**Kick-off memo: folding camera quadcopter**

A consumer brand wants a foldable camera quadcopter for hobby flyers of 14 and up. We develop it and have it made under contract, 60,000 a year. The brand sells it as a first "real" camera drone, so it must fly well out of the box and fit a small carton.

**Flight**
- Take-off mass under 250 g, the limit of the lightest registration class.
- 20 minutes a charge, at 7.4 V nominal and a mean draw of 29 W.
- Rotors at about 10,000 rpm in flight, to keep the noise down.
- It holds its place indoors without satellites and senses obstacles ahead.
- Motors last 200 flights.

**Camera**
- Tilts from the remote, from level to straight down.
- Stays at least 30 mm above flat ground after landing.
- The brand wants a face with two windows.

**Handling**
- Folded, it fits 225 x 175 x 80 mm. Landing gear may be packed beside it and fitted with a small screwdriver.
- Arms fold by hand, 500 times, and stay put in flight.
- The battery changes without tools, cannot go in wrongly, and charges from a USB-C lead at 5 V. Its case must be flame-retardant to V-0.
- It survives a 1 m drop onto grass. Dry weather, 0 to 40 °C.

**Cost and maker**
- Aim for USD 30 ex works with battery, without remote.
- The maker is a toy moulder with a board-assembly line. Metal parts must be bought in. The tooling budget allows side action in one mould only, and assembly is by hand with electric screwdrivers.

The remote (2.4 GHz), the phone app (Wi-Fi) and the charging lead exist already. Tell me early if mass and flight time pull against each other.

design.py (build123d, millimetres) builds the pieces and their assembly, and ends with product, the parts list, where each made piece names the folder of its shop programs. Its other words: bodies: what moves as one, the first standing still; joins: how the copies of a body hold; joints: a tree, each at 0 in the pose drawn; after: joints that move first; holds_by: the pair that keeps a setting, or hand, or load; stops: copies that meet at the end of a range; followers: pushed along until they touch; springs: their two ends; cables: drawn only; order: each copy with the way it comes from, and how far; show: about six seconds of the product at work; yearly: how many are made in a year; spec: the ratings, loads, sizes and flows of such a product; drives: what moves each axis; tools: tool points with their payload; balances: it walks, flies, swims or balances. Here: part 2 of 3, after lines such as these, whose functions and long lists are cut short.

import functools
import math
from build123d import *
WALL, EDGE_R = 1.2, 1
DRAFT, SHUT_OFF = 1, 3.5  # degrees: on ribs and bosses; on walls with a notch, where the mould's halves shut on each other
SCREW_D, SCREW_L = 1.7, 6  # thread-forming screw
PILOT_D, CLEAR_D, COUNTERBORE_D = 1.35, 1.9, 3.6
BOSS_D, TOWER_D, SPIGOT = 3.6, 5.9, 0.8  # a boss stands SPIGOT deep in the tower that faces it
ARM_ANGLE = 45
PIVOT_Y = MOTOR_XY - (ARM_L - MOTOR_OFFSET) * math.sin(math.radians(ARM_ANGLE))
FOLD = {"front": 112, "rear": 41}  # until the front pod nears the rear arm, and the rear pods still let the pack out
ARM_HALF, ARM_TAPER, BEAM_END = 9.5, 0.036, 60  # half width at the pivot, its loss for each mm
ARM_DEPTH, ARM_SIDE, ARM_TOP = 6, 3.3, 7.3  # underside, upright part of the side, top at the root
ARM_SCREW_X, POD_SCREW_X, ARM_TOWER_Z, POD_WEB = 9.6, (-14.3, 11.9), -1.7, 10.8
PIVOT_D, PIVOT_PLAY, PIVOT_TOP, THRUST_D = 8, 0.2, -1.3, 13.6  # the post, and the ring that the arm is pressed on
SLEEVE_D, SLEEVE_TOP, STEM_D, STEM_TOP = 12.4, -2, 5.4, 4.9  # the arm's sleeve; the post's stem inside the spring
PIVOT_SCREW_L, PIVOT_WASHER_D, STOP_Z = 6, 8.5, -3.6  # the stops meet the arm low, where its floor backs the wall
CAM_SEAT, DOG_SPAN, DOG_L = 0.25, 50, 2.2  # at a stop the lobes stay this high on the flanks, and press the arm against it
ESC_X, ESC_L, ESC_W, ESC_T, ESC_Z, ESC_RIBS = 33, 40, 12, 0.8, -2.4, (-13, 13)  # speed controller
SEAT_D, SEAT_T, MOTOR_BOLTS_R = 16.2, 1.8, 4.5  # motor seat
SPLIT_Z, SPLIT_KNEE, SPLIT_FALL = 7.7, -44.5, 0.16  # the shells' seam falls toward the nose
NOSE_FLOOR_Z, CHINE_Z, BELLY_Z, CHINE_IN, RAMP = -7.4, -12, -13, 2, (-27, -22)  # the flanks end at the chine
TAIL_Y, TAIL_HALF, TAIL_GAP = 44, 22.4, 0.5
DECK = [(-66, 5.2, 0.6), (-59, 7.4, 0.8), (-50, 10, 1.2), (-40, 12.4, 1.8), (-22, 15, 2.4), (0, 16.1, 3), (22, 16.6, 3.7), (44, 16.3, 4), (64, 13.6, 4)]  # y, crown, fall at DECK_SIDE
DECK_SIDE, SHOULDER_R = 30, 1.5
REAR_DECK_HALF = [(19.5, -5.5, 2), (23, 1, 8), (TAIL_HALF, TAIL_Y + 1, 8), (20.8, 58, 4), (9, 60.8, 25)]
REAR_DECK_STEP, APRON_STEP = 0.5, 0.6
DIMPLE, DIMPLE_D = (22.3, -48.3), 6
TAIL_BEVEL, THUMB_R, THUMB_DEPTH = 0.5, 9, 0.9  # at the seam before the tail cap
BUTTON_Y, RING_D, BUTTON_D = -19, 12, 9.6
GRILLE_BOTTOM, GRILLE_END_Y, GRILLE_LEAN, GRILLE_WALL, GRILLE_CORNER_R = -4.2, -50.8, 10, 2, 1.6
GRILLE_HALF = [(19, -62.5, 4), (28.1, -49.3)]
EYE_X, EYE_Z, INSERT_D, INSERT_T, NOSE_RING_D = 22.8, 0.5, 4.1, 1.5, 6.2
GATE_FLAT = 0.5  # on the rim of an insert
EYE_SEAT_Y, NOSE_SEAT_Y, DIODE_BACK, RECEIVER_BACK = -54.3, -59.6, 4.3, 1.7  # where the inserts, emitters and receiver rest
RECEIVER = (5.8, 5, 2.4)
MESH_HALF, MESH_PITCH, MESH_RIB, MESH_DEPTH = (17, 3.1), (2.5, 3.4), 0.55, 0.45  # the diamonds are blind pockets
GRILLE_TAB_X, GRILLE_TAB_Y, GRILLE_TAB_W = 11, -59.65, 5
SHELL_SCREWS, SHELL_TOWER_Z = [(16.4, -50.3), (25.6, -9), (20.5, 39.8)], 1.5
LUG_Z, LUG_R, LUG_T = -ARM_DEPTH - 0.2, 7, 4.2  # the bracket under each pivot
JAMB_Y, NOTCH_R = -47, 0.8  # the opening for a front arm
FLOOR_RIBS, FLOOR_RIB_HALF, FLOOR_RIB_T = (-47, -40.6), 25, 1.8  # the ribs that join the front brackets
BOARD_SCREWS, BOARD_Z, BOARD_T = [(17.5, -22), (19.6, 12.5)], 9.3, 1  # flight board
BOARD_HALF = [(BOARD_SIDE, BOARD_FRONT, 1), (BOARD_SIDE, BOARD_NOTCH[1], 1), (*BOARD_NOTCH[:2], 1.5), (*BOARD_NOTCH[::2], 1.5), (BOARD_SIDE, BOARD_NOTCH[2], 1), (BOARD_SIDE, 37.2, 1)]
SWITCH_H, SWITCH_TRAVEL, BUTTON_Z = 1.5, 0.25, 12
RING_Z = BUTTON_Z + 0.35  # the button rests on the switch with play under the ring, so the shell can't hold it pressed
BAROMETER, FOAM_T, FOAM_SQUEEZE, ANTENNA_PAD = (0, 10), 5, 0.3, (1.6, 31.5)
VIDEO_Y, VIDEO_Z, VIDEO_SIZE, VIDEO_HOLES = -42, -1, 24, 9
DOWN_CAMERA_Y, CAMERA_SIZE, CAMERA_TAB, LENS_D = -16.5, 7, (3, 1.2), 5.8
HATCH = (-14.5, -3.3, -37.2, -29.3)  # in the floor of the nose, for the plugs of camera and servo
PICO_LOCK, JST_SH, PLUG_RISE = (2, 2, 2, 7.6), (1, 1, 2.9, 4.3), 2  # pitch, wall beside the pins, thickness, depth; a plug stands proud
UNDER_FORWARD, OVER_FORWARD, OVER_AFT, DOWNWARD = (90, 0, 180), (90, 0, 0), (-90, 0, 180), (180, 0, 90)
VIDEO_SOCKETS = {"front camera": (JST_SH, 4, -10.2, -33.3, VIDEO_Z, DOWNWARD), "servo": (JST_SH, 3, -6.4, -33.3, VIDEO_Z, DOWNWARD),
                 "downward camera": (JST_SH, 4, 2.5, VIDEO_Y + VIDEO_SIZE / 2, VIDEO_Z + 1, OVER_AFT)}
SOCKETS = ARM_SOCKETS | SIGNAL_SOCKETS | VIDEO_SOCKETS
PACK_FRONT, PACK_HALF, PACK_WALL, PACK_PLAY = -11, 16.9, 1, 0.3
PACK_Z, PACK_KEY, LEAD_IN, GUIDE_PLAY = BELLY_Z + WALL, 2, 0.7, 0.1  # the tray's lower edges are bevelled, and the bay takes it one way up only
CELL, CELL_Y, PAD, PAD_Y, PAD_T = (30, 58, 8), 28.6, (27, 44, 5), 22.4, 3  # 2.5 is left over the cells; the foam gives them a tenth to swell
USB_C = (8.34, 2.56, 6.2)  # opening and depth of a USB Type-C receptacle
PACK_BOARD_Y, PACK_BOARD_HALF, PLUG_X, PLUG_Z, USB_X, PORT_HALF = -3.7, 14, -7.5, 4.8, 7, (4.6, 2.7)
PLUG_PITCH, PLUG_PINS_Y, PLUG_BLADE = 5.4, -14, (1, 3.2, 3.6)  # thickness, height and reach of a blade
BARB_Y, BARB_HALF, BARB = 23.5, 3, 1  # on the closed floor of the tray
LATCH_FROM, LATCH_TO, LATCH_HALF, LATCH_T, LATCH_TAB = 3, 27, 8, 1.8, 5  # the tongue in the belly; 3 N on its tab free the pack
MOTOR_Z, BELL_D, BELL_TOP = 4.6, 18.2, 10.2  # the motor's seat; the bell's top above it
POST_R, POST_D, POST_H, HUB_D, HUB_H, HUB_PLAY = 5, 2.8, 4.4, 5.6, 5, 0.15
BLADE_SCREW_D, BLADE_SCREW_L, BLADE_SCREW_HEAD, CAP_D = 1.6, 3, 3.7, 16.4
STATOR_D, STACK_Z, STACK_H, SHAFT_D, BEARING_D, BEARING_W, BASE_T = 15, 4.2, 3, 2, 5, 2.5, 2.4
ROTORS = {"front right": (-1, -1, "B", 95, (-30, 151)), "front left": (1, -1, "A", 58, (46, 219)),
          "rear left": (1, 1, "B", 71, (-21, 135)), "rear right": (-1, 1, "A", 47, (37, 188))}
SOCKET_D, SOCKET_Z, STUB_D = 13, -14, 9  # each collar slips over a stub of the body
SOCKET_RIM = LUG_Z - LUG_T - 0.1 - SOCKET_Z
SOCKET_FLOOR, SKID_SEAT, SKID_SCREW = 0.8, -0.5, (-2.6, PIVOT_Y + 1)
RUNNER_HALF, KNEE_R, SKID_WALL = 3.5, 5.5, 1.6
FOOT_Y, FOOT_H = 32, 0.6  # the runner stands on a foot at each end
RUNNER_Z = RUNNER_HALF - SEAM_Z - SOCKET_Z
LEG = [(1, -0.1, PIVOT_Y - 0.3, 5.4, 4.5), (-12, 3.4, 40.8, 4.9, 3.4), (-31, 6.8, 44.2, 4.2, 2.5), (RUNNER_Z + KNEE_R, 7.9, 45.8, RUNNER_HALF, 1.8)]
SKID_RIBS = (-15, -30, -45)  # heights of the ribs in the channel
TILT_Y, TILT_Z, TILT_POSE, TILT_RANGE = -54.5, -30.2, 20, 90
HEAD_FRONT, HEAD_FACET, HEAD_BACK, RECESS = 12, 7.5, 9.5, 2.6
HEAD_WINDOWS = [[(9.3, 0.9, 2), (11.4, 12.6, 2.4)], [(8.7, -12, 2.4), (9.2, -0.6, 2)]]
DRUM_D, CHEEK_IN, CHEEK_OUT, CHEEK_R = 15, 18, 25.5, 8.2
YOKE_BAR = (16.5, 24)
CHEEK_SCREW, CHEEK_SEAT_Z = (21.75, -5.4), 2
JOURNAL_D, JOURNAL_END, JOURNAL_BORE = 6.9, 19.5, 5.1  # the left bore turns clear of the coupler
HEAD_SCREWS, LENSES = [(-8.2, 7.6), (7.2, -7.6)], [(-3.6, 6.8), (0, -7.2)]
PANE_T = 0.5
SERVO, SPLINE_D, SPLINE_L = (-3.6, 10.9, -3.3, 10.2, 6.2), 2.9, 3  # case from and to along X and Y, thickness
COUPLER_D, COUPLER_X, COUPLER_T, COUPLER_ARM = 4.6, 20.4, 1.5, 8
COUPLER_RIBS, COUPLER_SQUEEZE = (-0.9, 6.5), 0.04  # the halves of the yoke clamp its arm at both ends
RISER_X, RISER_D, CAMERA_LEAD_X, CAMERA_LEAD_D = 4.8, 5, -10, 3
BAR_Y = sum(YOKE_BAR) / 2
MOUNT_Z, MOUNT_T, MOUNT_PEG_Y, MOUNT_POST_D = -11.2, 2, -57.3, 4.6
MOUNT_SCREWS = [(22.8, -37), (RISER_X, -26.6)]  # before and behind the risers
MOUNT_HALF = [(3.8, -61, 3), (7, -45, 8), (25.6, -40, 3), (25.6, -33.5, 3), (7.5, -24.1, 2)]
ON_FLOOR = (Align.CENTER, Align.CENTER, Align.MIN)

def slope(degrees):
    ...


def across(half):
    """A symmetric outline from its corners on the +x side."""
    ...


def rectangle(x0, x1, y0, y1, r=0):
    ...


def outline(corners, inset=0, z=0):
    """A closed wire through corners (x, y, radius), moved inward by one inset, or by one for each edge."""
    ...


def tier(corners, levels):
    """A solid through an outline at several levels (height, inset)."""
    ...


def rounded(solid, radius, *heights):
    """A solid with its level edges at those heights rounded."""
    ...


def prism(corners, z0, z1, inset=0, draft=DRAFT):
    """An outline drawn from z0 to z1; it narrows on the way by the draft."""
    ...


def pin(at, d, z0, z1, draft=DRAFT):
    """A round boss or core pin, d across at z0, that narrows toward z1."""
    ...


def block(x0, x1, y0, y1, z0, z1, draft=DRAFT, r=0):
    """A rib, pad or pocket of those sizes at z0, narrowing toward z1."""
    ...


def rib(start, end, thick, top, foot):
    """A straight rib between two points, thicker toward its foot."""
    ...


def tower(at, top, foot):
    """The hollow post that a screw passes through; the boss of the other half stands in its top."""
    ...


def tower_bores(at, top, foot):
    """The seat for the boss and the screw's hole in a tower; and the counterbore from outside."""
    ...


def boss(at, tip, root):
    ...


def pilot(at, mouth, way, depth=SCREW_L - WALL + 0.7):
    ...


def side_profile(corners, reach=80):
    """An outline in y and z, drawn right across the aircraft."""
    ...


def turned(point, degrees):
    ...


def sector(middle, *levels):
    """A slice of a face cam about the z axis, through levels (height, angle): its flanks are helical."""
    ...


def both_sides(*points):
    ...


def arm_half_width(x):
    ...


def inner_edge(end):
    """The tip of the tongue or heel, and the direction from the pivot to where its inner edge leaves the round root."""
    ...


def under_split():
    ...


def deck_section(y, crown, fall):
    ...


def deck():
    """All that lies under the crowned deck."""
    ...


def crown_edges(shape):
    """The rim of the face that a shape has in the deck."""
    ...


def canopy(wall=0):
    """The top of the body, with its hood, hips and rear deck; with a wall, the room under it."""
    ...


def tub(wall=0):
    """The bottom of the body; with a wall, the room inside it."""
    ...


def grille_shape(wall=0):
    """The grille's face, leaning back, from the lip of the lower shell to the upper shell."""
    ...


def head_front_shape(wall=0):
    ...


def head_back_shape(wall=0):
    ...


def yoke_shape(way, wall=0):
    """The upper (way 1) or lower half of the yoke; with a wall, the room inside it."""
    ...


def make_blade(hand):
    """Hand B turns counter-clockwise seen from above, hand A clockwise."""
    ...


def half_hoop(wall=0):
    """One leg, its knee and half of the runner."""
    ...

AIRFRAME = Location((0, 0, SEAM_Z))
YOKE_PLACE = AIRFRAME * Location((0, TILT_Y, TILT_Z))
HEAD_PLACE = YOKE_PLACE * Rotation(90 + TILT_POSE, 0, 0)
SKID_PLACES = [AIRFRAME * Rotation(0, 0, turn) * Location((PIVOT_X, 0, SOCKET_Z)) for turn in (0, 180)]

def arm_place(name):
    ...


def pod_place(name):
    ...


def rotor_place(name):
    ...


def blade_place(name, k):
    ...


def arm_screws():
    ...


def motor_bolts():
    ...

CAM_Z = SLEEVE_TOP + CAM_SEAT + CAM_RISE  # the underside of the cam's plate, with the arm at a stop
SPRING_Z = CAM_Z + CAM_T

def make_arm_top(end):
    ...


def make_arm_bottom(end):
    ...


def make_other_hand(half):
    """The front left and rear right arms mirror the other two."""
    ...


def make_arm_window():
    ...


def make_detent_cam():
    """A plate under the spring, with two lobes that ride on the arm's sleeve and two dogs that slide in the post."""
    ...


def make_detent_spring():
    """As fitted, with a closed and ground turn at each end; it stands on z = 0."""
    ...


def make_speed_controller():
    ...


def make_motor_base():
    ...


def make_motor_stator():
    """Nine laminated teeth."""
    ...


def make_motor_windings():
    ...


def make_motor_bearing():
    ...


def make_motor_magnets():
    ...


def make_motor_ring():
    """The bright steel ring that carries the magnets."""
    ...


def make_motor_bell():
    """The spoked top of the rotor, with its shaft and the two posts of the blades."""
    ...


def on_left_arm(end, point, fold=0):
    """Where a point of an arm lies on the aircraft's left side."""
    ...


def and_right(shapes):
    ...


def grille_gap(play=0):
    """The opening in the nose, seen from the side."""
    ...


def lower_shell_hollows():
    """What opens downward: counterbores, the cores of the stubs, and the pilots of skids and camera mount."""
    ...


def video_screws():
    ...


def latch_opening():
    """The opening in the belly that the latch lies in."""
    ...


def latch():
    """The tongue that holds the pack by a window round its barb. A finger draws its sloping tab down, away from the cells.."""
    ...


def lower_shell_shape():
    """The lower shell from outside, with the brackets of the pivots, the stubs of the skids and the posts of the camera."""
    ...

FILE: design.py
def fold_stops():
    """Blocks that the arms meet: the front one folded, the rear one open and folded."""
    side, stops = ARM_HALF + STOP_Z * slope(2) + 0.02, []
    for end, fold, facing, along, width, depth, floor in (("front", FOLD["front"], inner_edge("front")[1], 13.4, 3.4, 3.4, NOSE_FLOOR_Z), ("rear", 0, inner_edge("rear")[1], 21.5, 1.8, 5, BELLY_Z),
                                                          ("rear", FOLD["rear"], 90 - math.degrees(math.atan(ARM_TAPER)), -5.3, 3.2, 3, BELLY_Z)):
        stops.append(rib(*[on_left_arm(end, turned((side + k, along), facing), fold) for k in (0, depth)], width, STOP_Z, floor + WALL / 2) & tub(WALL / 4))
    return stops


def pivot_post(end):
    """The post that an arm turns on, with its thrust ring, the keyways of the cam and the stem for the spring."""
    way = 1 if end == "rear" else -1
    with BuildPart() as post:
        add(pin((0, 0), PIVOT_D, PIVOT_TOP, LUG_Z - 0.5, -0.6))
        chamfer(post.edges().group_by(Axis.Z)[-1], 0.3)
        keyways = [(PIVOT_TOP + 0.1, DOG_SPAN + 3.8), (CAM_Z - DOG_L - 0.4, DOG_SPAN + 2.9)]
        add([sector(way * ARM_ANGLE + turn, *keyways) for turn in (90, 270)], mode=Mode.SUBTRACT)
        add(pin((0, 0), STEM_D, STEM_TOP, LUG_Z, -0.6))
        chamfer(post.edges().group_by(Axis.Z)[-1], 0.3)
        add([pin((0, 0), THRUST_D, LUG_Z - 0.5, -ARM_DEPTH), pin((0, 0), PIVOT_D + 1.2, -ARM_DEPTH, 0.6 - ARM_DEPTH, 45)])
        add(pin((0, 0), 1.7, STEM_TOP + 1, STEM_TOP - PIVOT_SCREW_L - 0.6, 0.6), mode=Mode.SUBTRACT)
    return Pos(*on_left_arm(end, (0, 0))) * post.part


def pack_guide():
    """The left guide of the pack. It closes in before the blades meet, and its foot fills the bevel of the tray."""
    bay, top = PACK_HALF + PACK_PLAY, -3
    close = PACK_HALF - (SPLIT_Z - top) * slope(DRAFT) + GUIDE_PLAY
    plan = [(bay + 1, BOARD_SCREWS[0][1]), (bay + 1, SHELL_SCREWS[2][1]), (bay, SHELL_SCREWS[2][1]), (bay, 6), (close, -2), (close, BOARD_SCREWS[0][1])]
    foot, mouth = PACK_HALF - (SPLIT_Z - PACK_Z) * slope(DRAFT) - PACK_KEY + PACK_PLAY * math.sqrt(2), TAIL_Y - WALL
    ends = [(PACK_FRONT, 0), (mouth - LEAD_IN, 0), (mouth, LEAD_IN)]
    rail = [Wire.make_polygon([(foot + ease - 0.4, y, PACK_Z - 0.4), (bay + 0.5, y, PACK_Z - 0.4), (bay + 0.5, y, PACK_Z + bay + 0.5 - foot - ease)]) for y, ease in ends]
    return [prism(plan, top, BELLY_Z + WALL / 2, draft=-0.6), Solid.make_loft(rail, ruled=True)]


def camera_pocket(z0, z1, back=False):
    """Ribs beside the square body of a camera, and across its back; they keep it square, and its tab lets it in one way only."""
    half = CAMERA_SIZE / 2 + 0.08
    ribs = [block(side * half, side * (half + 1), 0.4 - half, half - 0.4, z1, z0, -0.6) for side in (1, -1)]
    return ribs + [block(0.9 - half, half - 0.9, half, half + 1, z1, z0, -0.6)] * back


def make_lower_shell():
    bay = PACK_HALF + PACK_PLAY
    nose_floor, belly_floor = NOSE_FLOOR_Z + WALL / 2, BELLY_Z + WALL / 2
    with BuildPart() as shell:
        add(lower_shell_shape())
        add(tub(WALL), mode=Mode.SUBTRACT)
        # openings for the grille, the pack and the arms; the jamb behind a front arm is its stop when open, and the rear heel swings through the hip
        jamb = [on_left_arm("front", (x, -arm_half_width(x) + 0.2)) for x in (-24, -3)]
        front = tier([*jamb, (45, -30), (45, JAMB_Y), (20, JAMB_Y)], [(LUG_Z, 0), (12, [-0.8, -0.2, -0.2, -0.2, -0.2])])
        add(and_right([rounded(opening, NOTCH_R, LUG_Z) for opening in (front, block(22, 45, 10.5, 50, LUG_Z, 12, -DRAFT))]), mode=Mode.SUBTRACT)
        sill = side_profile([(TAIL_Y - 0.9 - LEAD_IN, PACK_Z), (TAIL_Y, PACK_Z - 0.9 - LEAD_IN), (TAIL_Y, PACK_Z)], bay - PACK_KEY)
        add([grille_gap(), block(-bay + 0.3, bay - 0.3, TAIL_Y - 4, TAIL_Y + 4, PACK_Z, 12, -DRAFT), sill], mode=Mode.SUBTRACT)
        add([latch_opening(), block(-BARB_HALF - 0.6, BARB_HALF + 0.6, LATCH_TO + LATCH_TAB, TAIL_Y + 1, PACK_Z + 0.1, PACK_Z - BARB - 0.15)], mode=Mode.SUBTRACT)  # with the way of the barb
        add(latch())
        inside = [tower(at, SHELL_TOWER_Z, nose_floor if at[1] < RAMP[0] else belly_floor) for at in SHELL_SCREWS]
        inside.append(block(SHELL_SCREWS[1][0], 33, SHELL_SCREWS[1][1] - 0.6, SHELL_SCREWS[1][1] + 0.6, SHELL_TOWER_Z - 1, belly_floor, -0.6))
        inside += [pin(MOUNT_SCREWS[1], MOUNT_POST_D - 0.4, LUG_Z, MOUNT_Z, -0.6), *[boss(at, BOARD_Z, belly_floor) for at in BOARD_SCREWS]]
        # guides and end stops of the pack
        inside += pack_guide()
        inside.append(block(11, bay + 0.5, PACK_FRONT - 0.9, PACK_FRONT + 0.05, -3.1, belly_floor, -0.6))
        # a buttress behind the jamb; a lattice that ties the rear stops to their bracket, and a thicker sill under that bracket
        inside.append(block(bay + 0.5, 33, -17.7, -15.7, 0.5, belly_floor, -0.6))
        lattice = [(bay + 0.5, 15.2), (26, 15.2), (bay + 0.5, 21), (24, 27), (bay + 0.5, 33)]
        inside += [rib(start, end, WALL, LUG_Z - 0.1, belly_floor) for start, end in zip(lattice, lattice[1:])]
        inside.append(block(23.2, 26.2, 22, TAIL_Y - 0.9, LUG_Z, belly_floor, -0.6))
        inside = [pivot_post("front"), pivot_post("rear"), *fold_stops(), *[piece & tub(WALL / 3) for piece in inside]]
        # backing for the grille's tabs
        inside.append(block(GRILLE_TAB_X - 2, GRILLE_TAB_X + 2, GRILLE_TAB_Y + 0.12, GRILLE_TAB_Y + 1.2, GRILLE_BOTTOM + 1, nose_floor, -0.6))
        add(and_right(inside))
        add([Pos(0, DOWN_CAMERA_Y) * piece for piece in camera_pocket(belly_floor, PACK_Z + 2.5, back=True)])
        # bosses and rests of the video board
        rests = [(VIDEO_HOLES, VIDEO_Y - VIDEO_HOLES), (-1, VIDEO_Y + VIDEO_HOLES)]
        add([boss(at, VIDEO_Z, nose_floor) for at in video_screws()] + [pin(at, 1.8, VIDEO_Z, nose_floor, -0.6) for at in rests])
        add([pilot(at, VIDEO_Z, -1, 5.6) for at in video_screws()] + [pilot(at, BOARD_Z, -1, 5.6) for at in both_sides(*BOARD_SCREWS)], mode=Mode.SUBTRACT)
        add(lower_shell_hollows(), mode=Mode.SUBTRACT)
        add([hole for at in both_sides(*SHELL_SCREWS) for hole in tower_bores(at, SHELL_TOWER_Z, BELLY_Z)[0]], mode=Mode.SUBTRACT)
        # holes in the floor: downward camera, hatch, core of the peg, cooling slots
        holes = [pin((0, DOWN_CAMERA_Y), LENS_D + 0.2, BELLY_Z + 2, BELLY_Z - 1), block(*HATCH, NOSE_FLOOR_Z + 2, NOSE_FLOOR_Z - 1, r=1.5), pin((0, MOUNT_PEG_Y), 2.2, NOSE_FLOOR_Z + 2, MOUNT_Z + 1.3, 6)]
        holes += [block(3 * k - 0.7, 3 * k + 0.7, FLOOR_RIBS[0] + 1.2, FLOOR_RIBS[1] - 1.2, NOSE_FLOOR_Z + 2, NOSE_FLOOR_Z - 1, r=0.6) for k in range(-4, 5)]
        add(holes, mode=Mode.SUBTRACT)
    return shell.part


def upper_shell_recesses():
    """What is open from above: the place of the tail cap with the bevel and thumb notch before it, and the two dimples at the nose."""
    half, (_, crown, fall) = TAIL_HALF + TAIL_GAP, DECK[-2]
    edge = crown + REAR_DECK_STEP
    under_bevel = Solid.make_loft([deck_section(TAIL_Y - k * TAIL_BEVEL, edge + (k - 1) * TAIL_BEVEL, fall) for k in (2, -1)], ruled=True)
    bevel = block(-half, half, TAIL_Y - 1.9 * TAIL_BEVEL, TAIL_Y + TAIL_BEVEL / 2, 10, 22, 0).cut(under_bevel)
    thumb = Pos(0, TAIL_Y, edge + THUMB_R - THUMB_DEPTH) * Rot(0, 90, 0) * Rot(0, 0, 180) * Solid.make_sphere(THUMB_R)
    dimples = [pin(at, DIMPLE_D - 1, 0, 20, -12).cut(Pos(0, 0, -APRON_STEP - 0.3) * deck()) & pin(at, DIMPLE_D - 4.5, 0, 20, -13) for at in both_sides(DIMPLE)]
    return [block(-half, half, TAIL_Y, 70, 3, 22, -DRAFT), bevel, thumb, *dimples]


def make_upper_shell():
    tip, round_tail = SHELL_TOWER_Z - SPIGOT, TAIL_HALF + TAIL_GAP + WALL
    with BuildPart() as shell:
        add(canopy())
        add(canopy(WALL) - block(-round_tail, round_tail, TAIL_Y - WALL, 70, 2, 22, -DRAFT), mode=Mode.SUBTRACT)
        add(block(-4.5, 4.5, TAIL_Y - 4.5, TAIL_Y - 0.5, DECK[-2][1], DECK[-2][1] - 1.5, 20))  # behind the thumb notch
        add([under_split(), *upper_shell_recesses()], mode=Mode.SUBTRACT)
        # the lintel over the pack, with its lead-in
        bay, lintel = PACK_HALF + PACK_PLAY, SPLIT_Z + WALL + PACK_PLAY
        add([block(-bay, bay, TAIL_Y - 3, TAIL_Y + 3, SPLIT_Z - 1, lintel, 3), side_profile([(TAIL_Y - LEAD_IN, lintel), (TAIL_Y, lintel), (TAIL_Y, lintel + LEAD_IN)], bay - 0.2)], mode=Mode.SUBTRACT)
        # screw bosses, the collar that the light ring rests in, and the rib that presses into the barometer's foam
        under_roof = Pos(0, 0, -WALL / 2) * deck()
        add([boss(at, tip, 20) & Pos(0, 0, -0.4 * (at[1] < RAMP[0])) * under_roof for at in both_sides(*SHELL_SCREWS)])
        add(pin((0, BUTTON_Y), RING_D + 2.4, RING_Z + 1, 20, -DRAFT) & under_roof)
        on_foam = BOARD_Z + BOARD_T + FOAM_T * (1 - FOAM_SQUEEZE)
        add(pin(BAROMETER, 10.9, on_foam, 20, -DRAFT).cut(pin(BAROMETER, 9.1, on_foam - 1, 21)) & under_roof)
        add([pilot(at, tip, 1, 5.8 if at[1] < RAMP[0] else 9.5) for at in both_sides(*SHELL_SCREWS)], mode=Mode.SUBTRACT)
        add(pin((0, BUTTON_Y), RING_D + 0.1, RING_Z, 20), mode=Mode.SUBTRACT)
    return shell.part


RING_TOP = Plane((0, 0, BUTTON_Z + 2.8 - RING_Z), z_dir=(0, -slope(5), 1))


def ring_bore():
    return pin((0, 0), BUTTON_D + 0.35, -1, 6, 0.6)


def make_light_ring():
    """Stands on its flange; its top follows the fall of the deck."""
    with BuildPart() as ring:
        add(pin((0, 0), RING_D - 0.05, 1, 5))
        split(bisect_by=RING_TOP, keep=Keep.BOTTOM)
        add(pin((0, 0), RING_D + 2, 0, 1).split(Plane((0, RING_D / 2 + 0.4, 0), z_dir=(0, 1, 0.02)), keep=Keep.BOTTOM))  # flange with a flat
        add(ring_bore(), mode=Mode.SUBTRACT)
    return ring.part


def make_power_button():
    """Its origin is the top of its flange."""
    rim, crown, stem = 3, 3.4, BOARD_Z + BOARD_T + SWITCH_H - BUTTON_Z
    with BuildPart() as button:
        with BuildSketch(Plane.XZ):
            with BuildLine():
                r = BUTTON_D / 2
                Polyline((r - 0.05, rim), (r, 0), (r + 0.8, 0), (r + 0.82, -0.9), (r - 1.05, -0.9), (r - 1.15, rim - 1.1), (0.95, crown - 1.2), (0.9, stem), (0, stem), (0, crown))
                TangentArc((0, crown), (r - 0.05, rim), tangent=(1, 0))
            make_face()
        revolve(axis=Axis.Z)
    return button.part


def along_y(shape, x):
    """A round shape drawn along z, laid along y at the height of the eyes."""
    return Pos(x, 0, EYE_Z) * Rot(-90, 0, 0) * shape


def sensor_seats():
    return [(-EYE_X, EYE_SEAT_Y), (0, NOSE_SEAT_Y), (EYE_X, EYE_SEAT_Y)]


def grille_front_hollows():
    """The three sockets of the inserts, with their flared mouths."""
    sockets = [along_y(pin((0, 0), INSERT_D, y, y - INSERT_T - 0.01, 0), x) for x, y in sensor_seats()]
    return sockets + [along_y(pin((0, 0), INSERT_D, y - INSERT_T, y - 8, -17 if x else -8), x) for x, y in sensor_seats()]


def mesh_pockets():
    """The diamonds of the grille, in its leaning face."""
    (half_x, half_z), (pitch_x, pitch_z) = MESH_HALF, MESH_PITCH
    lean = math.radians(GRILLE_LEAN)
    face = Plane((0, GRILLE_HALF[0][1] + (EYE_Z - GRILLE_BOTTOM) * math.tan(lean), EYE_Z), x_dir=(1, 0, 0), z_dir=(0, -math.cos(lean), math.sin(lean)))
    with BuildSketch(face.offset(-MESH_DEPTH)) as mesh:
        spots = [(i * pitch_x / 2, j * pitch_z / 2) for i in range(-14, 15) for j in range(-2, 3) if (i + j) % 2]
        with Locations(spots):
            Polygon((pitch_x / 2 - 0.62 * MESH_RIB, 0), (0, pitch_z / 2 - 0.84 * MESH_RIB), (0.62 * MESH_RIB - pitch_x / 2, 0), (0, 0.84 * MESH_RIB - pitch_z / 2), align=None)
        RectangleRounded(2 * half_x, 2 * half_z, 2.4, mode=Mode.INTERSECT)
        Circle(INSERT_D / 2 + 1.1, mode=Mode.SUBTRACT)
    return [Solid.extrude(diamond, (0, -1, 0)) for diamond in mesh.sketch.faces() if diamond.area > 0.45]


def make_nose_grille():
    with BuildPart() as grille:
        add(grille_shape())
        add([along_y(pin((0, 0), 6.9, GRILLE_END_Y, EYE_SEAT_Y - 2, 3), side * EYE_X) for side in (1, -1)])  # rims of the eyes
        add(along_y(pin((0, 0), NOSE_RING_D, NOSE_SEAT_Y - 1, GRILLE_HALF[0][1] + 0.25, 3), 0))  # ring round the centre hole
        add(grille_shape(GRILLE_WALL), mode=Mode.SUBTRACT)
        add(grille_gap(0.1), mode=Mode.INTERSECT)
        add(under_split(), mode=Mode.INTERSECT)
        # sleeves that keep the emitters' light from the receiver, and tabs behind the lip
        add([along_y(pin((0, 0), 7.6 if x else 6.6, y - 6, y + (DIODE_BACK if x else RECEIVER_BACK), 6 if x else 3), x) & grille_shape(GRILLE_WALL / 2) for x, y in sensor_seats()])
        add([Solid.make_box(GRILLE_TAB_W, 1.2, 3, Plane((side * GRILLE_TAB_X - GRILLE_TAB_W / 2, GRILLE_TAB_Y - 1.2, GRILLE_BOTTOM - 1))) for side in (1, -1)])
        add(grille_front_hollows() + mesh_pockets(), mode=Mode.SUBTRACT)
        add([along_y(pin((0, 0), 3.15, y + 5, y - 0.5, 0.6), x) for x, y in sensor_seats()], mode=Mode.SUBTRACT)
    return grille.part


def make_nose_insert():
    """A dark lens that passes infrared."""
    with BuildPart() as insert:
        with BuildSketch(Plane.XZ):
            with BuildLine():
                r = INSERT_D / 2 - 0.04
                Polyline((r, INSERT_T - 0.3), (r - 0.02, 0.2), (r - 0.2, 0), (0, 0), (0, INSERT_T))
                TangentArc((0, INSERT_T), (r, INSERT_T - 0.3), tangent=(1, 0))
            make_face()
        revolve(axis=Axis.Z)
        split(bisect_by=Plane.YZ.offset(r - GATE_FLAT), keep=Keep.BOTTOM)
    return insert.part


def make_infrared_diode():
    """3 mm case with trimmed leads; its origin is the front of the flange."""
    with BuildPart() as diode:
        Cylinder(1.5, 4.2, align=ON_FLOOR)
        fillet(diode.edges().group_by(Axis.Z)[-1], 1.4)
        add([pin((0, 0), 3.8, -1, 0, 0), *[block(-0.25, 0.25, side * 1.02, side * 1.52, -1, -1.8, 0) for side in (1, -1)]])
    return diode.part


def make_infrared_receiver():
    """Its origin is the foot of its lens; the three leads are bent back and trimmed."""
    width, height, depth = RECEIVER
    with BuildPart() as receiver:
        Cylinder(1.5, RECEIVER_BACK - 0.1, align=ON_FLOOR)
        fillet(receiver.edges().group_by(Axis.Z)[-1], 1.4)
        add(block(-width / 2, width / 2, -height / 2, height / 2, 0, -depth, 0))
        add([block(2 * k - 0.25, 2 * k + 0.25, height / 2 - 0.9, height / 2 - 0.5, -depth, -depth - 0.8, 0) for k in (-1, 0, 1)])
    return receiver.part


# ---- Boards and what sits on them
def make_flight_board():
    with BuildPart() as board:
        with BuildSketch():
            add(Face(outline(across(BOARD_HALF))))
            with Locations(both_sides(*BOARD_SCREWS)):
                Circle(1, mode=Mode.SUBTRACT)
        extrude(amount=BOARD_T)
    return board.part


def make_switch_case():
    with BuildPart() as case:
        Box(5.1, 5.1, SWITCH_H - 0.5, align=ON_FLOOR)
        add(pin((0, 0), 2.2, SWITCH_H - 0.8 - SWITCH_TRAVEL, SWITCH_H, 0), mode=Mode.SUBTRACT)
    return case.part


def make_switch_plunger():
    with BuildPart() as plunger:
        add(pin((0, 0), 2.1, SWITCH_H - 0.8, SWITCH_H, 0))
    return plunger.part


def socket_sizes(name):
    (pitch, beside, thick, depth), ways = SOCKETS[name][:2]
    return (ways * pitch + 2 * beside, thick, depth)


def socket_place(name):
    """The middle of a socket's mouth in the airframe; the socket opens along its z."""
    (_, _, thick, depth), _, x, y, face, lie = SOCKETS[name]
    return Location((x, y, face + {UNDER_FORWARD: -thick / 2, DOWNWARD: -depth}.get(lie, thick / 2)), lie)


def make_socket(length, thick, depth):
    """A shrouded header with a key slot; its origin is the middle of its mouth."""
    with BuildPart() as socket:
        add(block(-length / 2, length / 2, -thick / 2, thick / 2, 0, -depth, 0))
        add([block(0.5 - length / 2, length / 2 - 0.5, 0.25 - thick / 2, thick / 2 - 0.25, 0, PLUG_RISE - depth, 0), block(-1, 1, 0, thick, 0, PLUG_RISE + 0.5 - depth, 0)], mode=Mode.SUBTRACT)
    return socket.part


def make_plug(length, thick, depth):
    """As it sits in its socket, which grips it; the contacts and the lock are left out."""
    with BuildPart() as plug:
        add(block(0.49 - length / 2, length / 2 - 0.49, 0.24 - thick / 2, thick / 2 - 0.24, PLUG_RISE, PLUG_RISE - depth, 0))
        add(block(-0.9, 0.9, 0, thick / 2, PLUG_RISE, PLUG_RISE + 0.7 - depth, 0))  # key
    return plug.part


def plug_blades(*levels):
    """The two blades of the battery plug, or their slots, through levels (depth behind the pack's front, inset)."""
    half_x, half_z = PLUG_BLADE[0] / 2, PLUG_BLADE[1] / 2
    return [Pos(PLUG_X + side * PLUG_PITCH / 2, PACK_FRONT, PLUG_Z) * Rot(-90, 0, 0) * tier(rectangle(-half_x, half_x, -half_z, half_z), levels) for side in (1, -1)]


def make_battery_plug():
    """Two pointed blades on a block under the flight board, in the airframe's coordinates."""
    reach = PLUG_BLADE[2]
    with BuildPart() as plug:
        add(block(PLUG_X - 5, PLUG_X + 5, PLUG_PINS_Y - 3, PACK_FRONT - 0.3, PLUG_Z - PORT_HALF[1], BOARD_Z, 0))
        add(plug_blades((-1, 0), (reach - 0.8, 0), (reach, 0.4)))
    return plug.part


def make_barometer_foam():
    with BuildPart() as foam:
        Cylinder(7.5, FOAM_T, align=ON_FLOOR)
        Hole(2.5)
    return foam.part


def make_video_board():
    """With the sockets of both cameras and the servo; in the airframe's coordinates."""
    sockets = [socket_place(name) * make_socket(*socket_sizes(name)) for name in VIDEO_SOCKETS]
    with BuildPart() as board:
        with BuildSketch(Plane.XY.offset(VIDEO_Z)):
            with Locations((0, VIDEO_Y)):
                RectangleRounded(VIDEO_SIZE, VIDEO_SIZE, 0.5)
            with Locations(video_screws()):
                Circle(1, mode=Mode.SUBTRACT)
        extrude(amount=1)
        add(block(-6, 6, VIDEO_Y - 9, VIDEO_Y + 4, VIDEO_Z + 1, VIDEO_Z + 2.8, 0))  # shield
        add(sockets)
    return board.part


def make_camera_module():
    """Looks along +z; its origin is the shoulder round the lens."""
    with BuildPart() as camera:
        add([block(-CAMERA_SIZE / 2, CAMERA_SIZE / 2, -CAMERA_SIZE / 2, CAMERA_SIZE / 2, 0, -3.8, 0), pin((0, 0), LENS_D, 0, WALL - 0.1, 0)])
        add(block(-CAMERA_TAB[0] / 2, CAMERA_TAB[0] / 2, 0, CAMERA_SIZE / 2 + CAMERA_TAB[1], 0, -3.8, 0))
        add(pin((0, 0), 3.6, WALL, WALL - 0.6, 55), mode=Mode.SUBTRACT)
    return camera.part


# ---- Battery pack
def pack_plan():
    rear = TAIL_Y + TAIL_GAP
    return across([(PACK_HALF, PACK_FRONT, 3.2), (PACK_HALF, rear), (TAIL_HALF, rear), *REAR_DECK_HALF[3:]])


def tray_body(wall=0):
    """The tray with the lower edges of its front and sides bevelled; with a wall, the room inside it."""
    body = prism(pack_plan(), SPLIT_Z + wall, PACK_Z + wall, inset=wall * (1 - slope(DRAFT)))
    return body.chamfer(PACK_KEY - wall * (2 - math.sqrt(2)), None, [edge for edge in body.edges().group_by(Axis.Z)[0] if edge.center().Y < TAIL_Y - 1])


def battery_tray_shape():
    """The tray from outside, with the barb that the latch in the belly catches."""
    barb = [(BARB_Y - 6, PACK_Z + 0.3), (BARB_Y - 6, PACK_Z), (BARB_Y - 1.5, PACK_Z - BARB), (BARB_Y - 0.03, PACK_Z - BARB), (BARB_Y, PACK_Z + 0.3)]
    with BuildPart() as tray:
        add([tray_body(), side_profile(barb, BARB_HALF)])
    return tray.part


def pack_windows():
    """The notches in the tray's front wall, for the blades and the USB-C plug."""
    half_x, half_z = PORT_HALF
    return [block(x - half_x - 0.03, x + half_x + 0.03, PACK_FRONT - 1, PACK_FRONT + 2, PLUG_Z - half_z - 0.1, SPLIT_Z + 1, -SHUT_OFF) for x in (PLUG_X, USB_X)]


def board_jaws(x0, x1, tip, root):
    """Two ribs, one on each face of the pack board."""
    half = 0.52 + abs(tip - root) * slope(0.6)
    return [block(x0, x1, PACK_BOARD_Y + side * half, PACK_BOARD_Y + side * (half + 1), tip, root, -0.6) for side in (1, -1)]


def make_battery_tray():
    floor = PACK_Z + PACK_WALL
    with BuildPart() as tray:
        add(battery_tray_shape())
        add(tray_body(PACK_WALL), mode=Mode.SUBTRACT)
        # ribs on both sides of the pack board and behind the cells
        ribs = [*board_jaws(PACK_BOARD_HALF - 2, PACK_HALF - 0.8, -4, floor - 0.4), block(9, 9.9, CELL_Y + CELL[1] / 2 + 0.4, 59.8, 3, floor - 0.4, -0.6)]
        add(and_right([piece & tray_body(PACK_WALL / 2) for piece in ribs]))
        add(pack_windows(), mode=Mode.SUBTRACT)
    return tray.part


def tail_cap(wall=0):
    plan = across([(TAIL_HALF, TAIL_Y + TAIL_GAP), *REAR_DECK_HALF[3:]])
    cap = (prism(plan, SPLIT_Z - bool(wall), 20, inset=wall - 0.05 * bool(wall), draft=3) & Pos(0, 0, REAR_DECK_STEP - wall) * deck()).solid()
    return cap if wall else cap.fillet(SHOULDER_R, [edge for edge in crown_edges(cap) if edge.center().Y > TAIL_Y + 2])


def make_battery_lid():
    with BuildPart() as lid:
        add(prism(pack_plan(), SPLIT_Z, SPLIT_Z + WALL, draft=3))
        add(tail_cap())
        top = SPLIT_Z + WALL
        add([tail_cap(WALL), side_profile([(PACK_FRONT, top - LEAD_IN), (PACK_FRONT + LEAD_IN, top), (PACK_FRONT, top)])], mode=Mode.SUBTRACT)
        # tongues that set the lid on the tray, and jaws for the top edge of the pack board
        tongues = [*board_jaws(PACK_BOARD_HALF - 1.8, PACK_HALF - PACK_WALL - 0.15, SPLIT_Z - 2.5, SPLIT_Z + 0.1),
                   block(PACK_BOARD_HALF - 1.6, PACK_BOARD_HALF - 0.2, PACK_FRONT + PACK_WALL + 0.1, PACK_FRONT + PACK_WALL + 1.3, SPLIT_Z + 0.1, SPLIT_Z - 1.2, 3),
                   block(TAIL_HALF - 4.4, TAIL_HALF - 1.5, TAIL_Y + TAIL_GAP + PACK_WALL + 0.1, TAIL_Y + 2.7, SPLIT_Z + 6.6, SPLIT_Z - 1.2, 0.6)]
        add(and_right(tongues))
    return lid.part


def make_cell():
    with BuildPart() as cell:
        Box(*CELL, align=ON_FLOOR)
        fillet(cell.edges().filter_by(Axis.Y), 1.5)
    return cell.part


def make_cell_pad():
    """A frame of foam on the cells; it holds them down, and leaves their middle free to swell."""
    length, width, rim = PAD
    with BuildPart() as pad:
        with BuildSketch():
            RectangleRounded(length, width, 2)
            RectangleRounded(length - 2 * rim, width - 2 * rim, 2, mode=Mode.SUBTRACT)
        extrude(amount=PAD_T)
    return pad.part


def make_pack_board():
    """Protection and charger, with the socket for the blades and the USB-C socket; in the airframe's coordinates."""
    front, (half_x, half_z) = PACK_BOARD_Y - 0.5, PORT_HALF
    with BuildPart() as board:
        add(block(-PACK_BOARD_HALF, PACK_BOARD_HALF, front, front + 1, PACK_Z + PACK_WALL, SPLIT_Z - 0.1, 0))
        add([block(x - half_x, x + half_x, PACK_FRONT, front, PLUG_Z - half_z, PLUG_Z + half_z, 0) for x in (PLUG_X, USB_X)])
        add(plug_blades((0, -0.7), (0.6, -0.1), (PLUG_BLADE[2] + 0.5, -0.1)), mode=Mode.SUBTRACT)  # sprung contacts behind a lead-in
        with BuildSketch(Plane.XZ.offset(-PACK_FRONT)):
            with Locations((USB_X, PLUG_Z)):
                SlotOverall(*USB_C[:2])
        extrude(amount=-USB_C[2], mode=Mode.SUBTRACT)
        add(block(USB_X - 3.345, USB_X + 3.345, PACK_FRONT + USB_C[2] - 4.45, front, PLUG_Z - 0.35, PLUG_Z + 0.35, 0))  # the receptacle's tongue
        add(block(-9, 9, front - 1.2, front, -8, 0, 0))  # charger and protection chips
    return board.part

# ---- Skid
def skid_bores():
    """The bore of a collar, with its lead-in, and the hole for its screw."""
    return [pin((0, PIVOT_Y), STUB_D + 0.2, SOCKET_RIM, SOCKET_FLOOR), pin((0, PIVOT_Y), STUB_D + 1, SOCKET_RIM + 0.1, SOCKET_RIM - 0.4, 45), pin(SKID_SCREW, CLEAR_D + 0.1, SKID_SEAT - 0.1, SOCKET_FLOOR + 1, 0)]


def runner_relief():
    """What is left free under the runner, between its feet."""
    x, sole = LEG[-1][1], RUNNER_Z - RUNNER_HALF
    stations = [(-1, sole + FOOT_H), (FOOT_Y - 2, sole + FOOT_H), (FOOT_Y + 1, sole - 0.3)]
    return Solid.make_loft([Wire.make_polygon([(x, y, z), (x + 5, y, z + 0.13), (x + 5, y, sole - 1), (x - 5, y, sole - 1), (x - 5, y, z + 0.13)]) for y, z in stations], ruled=True)


def make_skid():
    """A hoop of channel section, with a collar on each leg."""
    x, top = LEG[-1][1], RUNNER_Z + RUNNER_HALF + 1
    ribs = [Rot(0, 90, 0) * block(-z - 0.7, -z + 0.7, 25, 55, 14, -8, 0.6) for z in SKID_RIBS]
    ribs += [Rot(0, 90, 0) * block(-top, -top + 10, y - 0.6, y + 0.6, x + 4, x - 5, 0.6) for y in (12, 34)]
    seat = Plane((*SKID_SCREW, SKID_SEAT), z_dir=(slope(0.6), 0, 1))
    with BuildPart() as skid:
        add(half_hoop())
        add(half_hoop(SKID_WALL).cut(*ribs, seat * Box(30, 30, 5, align=ON_FLOOR, mode=Mode.PRIVATE)), mode=Mode.SUBTRACT)
        add(pin((0, PIVOT_Y), SOCKET_D, SOCKET_RIM, 0, 2).split(Plane.YZ.offset(0.5 - SOCKET_D / 2), keep=Keep.TOP))  # its flat clears the flank
        add([*skid_bores(), runner_relief()], mode=Mode.SUBTRACT)
        mirror(about=Plane.XZ)
    return skid.part


# ---- Camera
def along_x(d, x0, x1):
    return Rot(0, 90, 0) * pin((0, 0), d, x0, x1, 0)


def trunnions(way, wall=0):
    """One half of the drums and journals on both sides of the head; with a wall, the room inside them."""
    start = -way * bool(wall)
    drum = along_x(DRUM_D - 2 * wall, 9, CHEEK_IN) & block(0, CHEEK_IN - 0.3 - wall, -10, 10, start, way * 10)
    journal = along_x(JOURNAL_BORE if wall else JOURNAL_D, 10, JOURNAL_END + 2) & block(0, JOURNAL_END + wall, -10, 10, start, way * 10)
    return and_right([drum, journal])


def head_front_outside():
    with BuildPart() as front:
        add([head_front_shape(), *trunnions(1)])
        add([prism(across(window), HEAD_FRONT + 0.1, HEAD_FRONT - RECESS, draft=20) for window in HEAD_WINDOWS], mode=Mode.SUBTRACT)
        add(pin(LENSES[0], 7, HEAD_FRONT - RECESS + 0.1, HEAD_FRONT - RECESS - 0.2, 45), mode=Mode.SUBTRACT)
    return front.part


def servo_cradle(way, floor):
    """Ribs that take the servo's case."""
    x0, x1, y0, y1, thick = SERVO
    pocket = block(x0 - 0.1, x1 + 2, y0 - 0.05, y1 + 0.05, way * thick / 2, -way, -DRAFT)
    ribs = [block(x1 - 3.5, x1 - 2.5, y0 - 1.4, y1 + 1.4, 0, floor, -0.6), block(x0 - 1.1, x0 + 2, 2, 3, 0, floor, -0.6)]
    return [rib.cut(pocket) for rib in ribs]


def make_head_front():
    floor = HEAD_FRONT - RECESS - WALL
    with BuildPart() as front:
        add(head_front_outside())
        add([head_front_shape(WALL), *trunnions(1, WALL)], mode=Mode.SUBTRACT)
        add(servo_cradle(1, floor + 0.3) + [boss(at, -SPIGOT, floor + 0.3) for at in HEAD_SCREWS])
        add([Pos(*LENSES[1]) * piece for piece in camera_pocket(floor + 0.3, floor - 2.5)])
        add([pilot(at, -SPIGOT, 1, 7) for at in HEAD_SCREWS] + [pin(LENSES[1], LENS_D + 0.2, floor - 1, floor + 2)], mode=Mode.SUBTRACT)
    return front.part


def head_back_outside():
    with BuildPart() as back:
        add([head_back_shape(), *trunnions(-1)])
    return back.part


def make_head_back():
    floor = WALL / 2 - HEAD_BACK
    with BuildPart() as back:
        add(head_back_outside())
        add([head_back_shape(WALL), *trunnions(-1, WALL)], mode=Mode.SUBTRACT)
        add([piece & head_back_shape(WALL / 2) for piece in servo_cradle(-1, floor) + [tower(at, 0, floor) for at in HEAD_SCREWS]])
        for at in HEAD_SCREWS:
            through, counterbore = tower_bores(at, 0, -HEAD_BACK)
            add([*through, counterbore], mode=Mode.SUBTRACT)
    return back.part


def pane_outline(k):
    return outline(across(HEAD_WINDOWS[k]), 1.15)


def make_camera_pane(k):
    """The upper (0) or lower pane."""
    with BuildPart() as pane:
        with BuildSketch():
            add(Face(pane_outline(k)))
        extrude(amount=PANE_T, dir=(0, 0, 1))
    return pane.part


def make_servo_case():
    x0, x1, y0, y1, thick = SERVO
    with BuildPart() as case:
        add(block(x0, x1, y0, y1, -thick / 2, thick / 2, 0))
        fillet(case.edges().filter_by(Axis.X), 0.8)
        add(along_x(SPLINE_D + 0.1, x1 - 4, x1), mode=Mode.SUBTRACT)
    return case.part


def make_servo_output():
    with BuildPart() as output:
        add(along_x(SPLINE_D, SERVO[1] - 3.95, SERVO[1] + SPLINE_L))
        add(block(SERVO[1] + 0.2, SERVO[1] + 4, -2, 2, SPLINE_D / 2 - 0.4, 2, 0), mode=Mode.SUBTRACT)  # flat
    return output.part


def make_tilt_coupler():
    """Keys the servo's output to the yoke. Its z runs along the tilt axis, from the inner face of its arm."""
    start, end = SERVO[1] + 0.3 - COUPLER_X, SERVO[1] + SPLINE_L - COUPLER_X
    with BuildPart() as coupler:
        add(pin((0, 0), COUPLER_D, start, 0, -0.6))
        add(block(-COUPLER_D / 2 - 0.1, COUPLER_D / 2 + 0.1, -COUPLER_D / 2 - 0.1, COUPLER_ARM, 0, COUPLER_T, r=1))
        socket = pin((0, 0), SPLINE_D - 0.09, start - 1, end, 0).cut(block(-3, 0.4 - SPLINE_D / 2, -2, 2, start - 2, end + 1, 0))
        add([socket, coupler_core()], mode=Mode.SUBTRACT)
    return coupler.part


def coupler_core():
    return pin((0, 0), 2, COUPLER_T + 1, SERVO[1] + SPLINE_L + WALL - COUPLER_X)


def yoke_openings():
    """The bearings, and the notch in the back of the bar that the leads are laid in; each half has half of them."""
    notch = Pos(CAMERA_LEAD_X, 0, 0) * Rot(0, 0, 90) * along_x(CAMERA_LEAD_D, BAR_Y, YOKE_BAR[1] + 1)
    return [*and_right([along_x(JOURNAL_D + 0.25, CHEEK_IN - 1, JOURNAL_END + 0.25)]), notch]


def coupler_ribs(way):
    """The two slotted ribs in the left cheek that clamp the coupler's arm."""
    slot = block(COUPLER_X - 0.1, COUPLER_X + COUPLER_T + 0.1, -10, 10, way * (COUPLER_D / 2 + 0.1 - COUPLER_SQUEEZE), -way, -DRAFT)
    spans = zip(COUPLER_RIBS, (COUPLER_X, CHEEK_IN + 0.7))
    return [block(start, CHEEK_OUT - 0.8, y - 0.5, y + 0.5, 0.05 * way, way * (CHEEK_R - 1), -0.6).cut(slot) & yoke_shape(way, WALL / 2) for y, start in spans]


def yoke_top_outside():
    top = MOUNT_Z - MOUNT_T - TILT_Z
    with BuildPart() as yoke:
        add(yoke_shape(1))
        add([pin((side * RISER_X, BAR_Y), RISER_D, top, CHEEK_R - 0.5, -DRAFT) for side in (1, -1)])
        add(block(-RISER_X, RISER_X, BAR_Y - 0.6, BAR_Y + 0.6, top, CHEEK_R - 0.5, -DRAFT))
        add([pilot((side * RISER_X, BAR_Y), top, -1, 7) for side in (1, -1)], mode=Mode.SUBTRACT)
        add([pin(at, COUNTERBORE_D, CHEEK_SEAT_Z, CHEEK_R + 1, -0.6) for at in both_sides(CHEEK_SCREW)], mode=Mode.SUBTRACT)
    return yoke.part


def make_yoke_top():
    with BuildPart() as yoke:
        add(yoke_top_outside())
        add(yoke_shape(1, WALL), mode=Mode.SUBTRACT)
        add(yoke_openings(), mode=Mode.SUBTRACT)
        add([*coupler_ribs(1), boss((0, BAR_Y), -SPIGOT, CHEEK_R - 0.5), block(-1.3, 1.3, YOKE_BAR[0] + 0.7, YOKE_BAR[1] - 0.7, 0, CHEEK_R - 1, -0.6)])
        add(pilot((0, BAR_Y), -SPIGOT, 1, 7), mode=Mode.SUBTRACT)
        add([pin(at, CLEAR_D, -1, CHEEK_SEAT_Z + 1, 0) for at in both_sides(CHEEK_SCREW)], mode=Mode.SUBTRACT)
    return yoke.part


def make_yoke_bottom():
    through, counterbore = tower_bores((0, BAR_Y), 0, -CHEEK_R)
    with BuildPart() as yoke:
        add(yoke_shape(-1))
        add(yoke_shape(-1, WALL), mode=Mode.SUBTRACT)
        add(yoke_openings(), mode=Mode.SUBTRACT)
        add([*coupler_ribs(-1), block(-TOWER_D / 2, TOWER_D / 2, YOKE_BAR[0] + 0.7, YOKE_BAR[1] - 0.7, 0, 1 - CHEEK_R, -0.6)])
        add([*through, counterbore, *[pilot(at, 0, -1, SCREW_L - CHEEK_SEAT_Z + 0.6) for at in both_sides(CHEEK_SCREW)]], mode=Mode.SUBTRACT)
    return yoke.part


def make_camera_mount():
    """A ribbed plate that covers the hatch; its origin lies under the airframe's, on its underside."""
    (side_x, side_y), (_, rear_y) = MOUNT_SCREWS
    top, cross = NOSE_FLOOR_Z - MOUNT_Z + MOUNT_T - 0.2, side_y - 1.3
    with BuildPart() as mount:
        add(prism(across(MOUNT_HALF), 0, MOUNT_T, draft=3))
        # ribs that carry the risers to the four screws, and the open notch for the leads
        add([block(2.8 - side_x, side_x - 2.8, cross - 0.8, cross + 0.8, MOUNT_T - 0.1, top, 0.6), *[block(x - 0.7, x + 0.7, cross, rear_y - 0.7, MOUNT_T - 0.1, top, 0.6) for x in (-1.7, 1.7)]])
        add(block(CAMERA_LEAD_X - CAMERA_LEAD_D / 2, CAMERA_LEAD_X + CAMERA_LEAD_D / 2, rear_y - 2.2, -20, -1, MOUNT_T + 1, -DRAFT, 1.4), mode=Mode.SUBTRACT)
        holes = [(at, CLEAR_D) for at in both_sides(*MOUNT_SCREWS, (RISER_X, TILT_Y + BAR_Y))] + [((0, MOUNT_PEG_Y), 2.2)]
        add([pin(at, d, -1, MOUNT_T + 0.5, 0) for at, d in holes], mode=Mode.SUBTRACT)
    return mount.part


# ---- Screws
def make_screw(d, length, head_d, head_h, point=0, flange=0):
    """Cross-recessed; its origin is the face that bears on the work."""
    with BuildPart() as screw:
        Cylinder(head_d / 2, head_h, align=ON_FLOOR)
        chamfer(screw.edges().group_by(Axis.Z)[-1], head_h * 0.3)
        if flange:
            Cylinder(flange / 2, 0.5, align=ON_FLOOR)
        add(pin((0, 0), d, 0, point - length, 0))
        if point:
            add(pin((0, 0), d, point - length, -length, 27))
        with Locations(Location((0, 0, head_h * 0.3)), Location((0, 0, head_h * 0.3), (0, 0, 90))):
            Box(d * 1.05, d * 0.24, head_h, align=ON_FLOOR, mode=Mode.SUBTRACT)
    return screw.part


# ---- Places of the small pieces
DOWN = Rotation(180, 0, 0)
FORWARD = Rotation(90, 0, 0)
CELL_Z = PACK_Z + PACK_WALL
BOARD_TOP = BOARD_Z + BOARD_T


def at(x, y, z):
    return AIRFRAME * Location((x, y, z))


def motor_place(name):
    return pod_place(name) * Location((0, 0, MOTOR_Z))


def arm_screw_places(name):
    hand = ROTORS[name][0] * ROTORS[name][1]
    return [arm_place(name) * Location((x, hand * y, ARM_TOWER_Z - SPIGOT - WALL)) * DOWN for x, y in arm_screws()]


if __name__ == "__main__":
    screw = make_screw(SCREW_D, SCREW_L, 3.2, 1.4, point=1.36)
    motor_screw, blade_screw = make_screw(2, 4, 4.1, 0.7), make_screw(BLADE_SCREW_D, BLADE_SCREW_L, BLADE_SCREW_HEAD, 0.7)
    pivot_screw = make_screw(2, PIVOT_SCREW_L, 4, 1, point=1.2, flange=PIVOT_WASHER_D)
    window, cam, spring, controller = make_arm_window(), make_detent_cam(), make_detent_spring(), make_speed_controller()
    base, stator, windings, bearing = make_motor_base(), make_motor_stator(), make_motor_windings(), make_motor_bearing()
    magnets, ring, bell = make_motor_magnets(), make_motor_ring(), make_motor_bell()
    blade_a, blade_b, skid, insert, diode, cell = make_blade("A"), make_blade("B"), make_skid(), make_nose_insert(), make_infrared_diode(), make_cell()
    arm_socket, arm_plug = make_socket(*socket_sizes("rear left")), make_plug(*socket_sizes("rear left"))
    camera_plug = make_plug(*socket_sizes("front camera"))
    coupler_place = Plane((COUPLER_X, 0, 0), x_dir=(0, 0, -1), z_dir=(1, 0, 0)).location
    assembly = Compound(children=[
        AIRFRAME * make_lower_shell(),  # Lower shell-1
        AIRFRAME * make_upper_shell(),  # Upper shell-1
        *[at(x, y, SHELL_TOWER_Z - SPIGOT - WALL) * DOWN * screw for x, y in both_sides(*SHELL_SCREWS)],  # Shell screw
        at(0, BUTTON_Y, RING_Z) * make_light_ring(),  # Light ring-1
        at(0, BUTTON_Y, BUTTON_Z) * make_power_button(),  # Power button-1
        AIRFRAME * make_nose_grille(),  # Nose grille-1
        *[at(x, y, EYE_Z) * FORWARD * Rotation(0, 0, 90) * insert for x, y in sensor_seats()],  # Nose insert
        *[at(side * EYE_X, EYE_SEAT_Y + DIODE_BACK, EYE_Z) * FORWARD * diode for side in (-1, 1)],  # Infrared emitter
        at(0, NOSE_SEAT_Y + RECEIVER_BACK, EYE_Z) * FORWARD * make_infrared_receiver(),  # Infrared receiver-1
        arm_place("front right") * make_arm_bottom("front"),  # Front right arm bottom-1
        arm_place("front right") * make_arm_top("front"),  # Front right arm top-1
        arm_place("front left") * make_other_hand(make_arm_bottom("front")),  # Front left arm bottom-1
        arm_place("front left") * make_other_hand(make_arm_top("front")),  # Front left arm top-1
        arm_place("rear left") * make_arm_bottom("rear"),  # Rear left arm bottom-1
        arm_place("rear left") * make_arm_top("rear"),  # Rear left arm top-1
        arm_place("rear right") * make_other_hand(make_arm_bottom("rear")),  # Rear right arm bottom-1
        arm_place("rear right") * make_other_hand(make_arm_top("rear")),  # Rear right arm top-1
        *[arm_place(name) * window for name in ROTORS],  # Arm window
        *[arm_place(name) * Location((0, 0, CAM_Z)) * cam for name in ROTORS],  # Detent cam
        *[arm_place(name) * Location((0, 0, SPRING_Z)) * spring for name in ROTORS],  # Detent spring
        *[arm_place(name) * Location((0, 0, STEM_TOP)) * pivot_screw for name in ROTORS],  # Pivot screw
        *[place * screw for name in ROTORS for place in arm_screw_places(name)],  # Arm screw
        *[arm_place(name) * Location((ESC_X, 0, ESC_Z)) * controller for name in ROTORS],  # Speed controller
        *[motor_place(name) * base for name in ROTORS],  # Motor base
        *[motor_place(name) * stator for name in ROTORS],  # Motor stator
        *[motor_place(name) * windings for name in ROTORS],  # Motor windings
        *[motor_place(name) * Location((0, 0, z)) * bearing for name in ROTORS for z in (0, STACK_Z + STACK_H + 0.6 - BEARING_W)],  # Motor bearing
        *[rotor_place(name) * magnets for name in ROTORS],  # Motor magnets
        *[rotor_place(name) * ring for name in ROTORS],  # Motor ring
        *[rotor_place(name) * bell for name in ROTORS],  # Motor bell
        *[motor_place(name) * Location((x, y, -SEAT_T)) * DOWN * motor_screw for name in ROTORS for x, y in motor_bolts()],  # Motor screw
        *[blade_place(name, k) * blade_a for name in ROTORS for k in (0, 1) if ROTORS[name][2] == "A"],  # Propeller blade A
        *[blade_place(name, k) * blade_b for name in ROTORS for k in (0, 1) if ROTORS[name][2] == "B"],  # Propeller blade B
        *[blade_place(name, k) * Location((0, 0, POST_H)) * blade_screw for name in ROTORS for k in (0, 1)],  # Blade screw
        at(0, 0, BOARD_Z) * make_flight_board(),  # Flight board-1
        *[at(x, y, BOARD_TOP) * screw for x, y in both_sides(*BOARD_SCREWS)],  # Board screw
        at(0, BUTTON_Y, BOARD_TOP) * make_switch_case(),  # Power switch-1
        at(0, BUTTON_Y, BOARD_TOP) * make_switch_plunger(),  # Power switch plunger-1
        at(*BAROMETER, BOARD_TOP) * make_barometer_foam(),  # Barometer foam-1
        AIRFRAME * make_battery_plug(),  # Battery plug-1
        *[AIRFRAME * socket_place(name) * arm_socket for name in ROTORS],  # Arm socket
        *[AIRFRAME * socket_place(name) * arm_plug for name in ROTORS],  # Arm plug
        AIRFRAME * socket_place("sensor") * make_socket(*socket_sizes("sensor")),  # Sensor socket-1
        AIRFRAME * socket_place("sensor") * make_plug(*socket_sizes("sensor")),  # Sensor plug-1
        AIRFRAME * socket_place("video") * make_socket(*socket_sizes("video")),  # Video socket-1
        AIRFRAME * socket_place("video") * make_plug(*socket_sizes("video")),  # Video plug-1
        AIRFRAME * socket_place("servo") * make_plug(*socket_sizes("servo")),  # Servo plug-1
        *[AIRFRAME * socket_place(name) * camera_plug for name in ("front camera", "downward camera")],  # Camera plug
        AIRFRAME * make_video_board(),  # Video module-1
        *[at(x, y, VIDEO_Z + 1) * screw for x, y in video_screws()],  # Video screw
        at(0, DOWN_CAMERA_Y, PACK_Z) * DOWN * make_camera_module(),  # Downward camera-1
        AIRFRAME * make_battery_tray(),  # Battery tray-1
        AIRFRAME * make_battery_lid(),  # Battery lid-1
        at(0, PAD_Y, CELL_Z + 2 * CELL[2]) * make_cell_pad(),  # Cell pad-1
        *[at(0, CELL_Y, CELL_Z + k * CELL[2]) * cell for k in (0, 1)],  # Battery cell
        AIRFRAME * make_pack_board(),  # Pack protection module-1
        at(0, 0, MOUNT_Z - MOUNT_T) * make_camera_mount(),  # Camera mount-1
        *[at(x, y, MOUNT_Z - MOUNT_T) * DOWN * screw for x, y in both_sides(*MOUNT_SCREWS)],  # Mount screw
        *[at(side * RISER_X, TILT_Y + BAR_Y, MOUNT_Z) * screw for side in (1, -1)],  # Riser screw
        YOKE_PLACE * make_yoke_top(),  # Yoke top-1
        YOKE_PLACE * make_yoke_bottom(),  # Yoke bottom-1
        *[YOKE_PLACE * Location((x, y, CHEEK_SEAT_Z)) * screw for x, y in both_sides(CHEEK_SCREW)],  # Cheek screw
        YOKE_PLACE * Location((0, BAR_Y, -SPIGOT - WALL)) * DOWN * screw,  # Yoke screw-1
        YOKE_PLACE * coupler_place * make_tilt_coupler(),  # Tilt coupler-1
        YOKE_PLACE * make_servo_output(),  # Tilt servo output-1
        HEAD_PLACE * make_servo_case(),  # Tilt servo case-1
        HEAD_PLACE * make_head_front(),  # Camera head front-1
        HEAD_PLACE * make_head_back(),  # Camera head back-1
        *[HEAD_PLACE * Location((x, y, -SPIGOT - WALL)) * DOWN * screw for x, y in HEAD_SCREWS],  # Head screw
        HEAD_PLACE * Location((*LENSES[1], HEAD_FRONT - RECESS - WALL)) * make_camera_module(),  # Front camera-1
        HEAD_PLACE * Location((0, 0, HEAD_FRONT - RECESS)) * make_camera_pane(0),  # Upper camera window-1
        HEAD_PLACE * Location((0, 0, HEAD_FRONT - RECESS)) * make_camera_pane(1),  # Lower camera window-1
        *[place * skid for place in SKID_PLACES],  # Skid
        *[place * Location((SKID_SCREW[0], way * SKID_SCREW[1], SKID_SEAT)) * DOWN * screw for place in SKID_PLACES for way in (1, -1)],  # Skid screw
    ])


# ---- The product
UP, BELOW, TAIL, NOSE = [0, 0, 1], [0, 0, -1], [0, 1, 0], [0, -1, 0]
LOOK = [0, -math.cos(math.radians(TILT_POSE)), -math.sin(math.radians(TILT_POSE))]
BEHIND = [-k for k in LOOK]
SHOW_SPIN = 1440
CARBON, BLACK = "#2e2e33 plastic", "#161618 plastic"
MOTOR = "brushless outrunner motor 1503, 2100 KV, 7.4 V, 4 A, N42SH magnets, two ball bearings, blade posts on the bell"
SERVO_NAME = "sub-micro servo 2 g with potentiometer, 5 V, 0.008 N m"
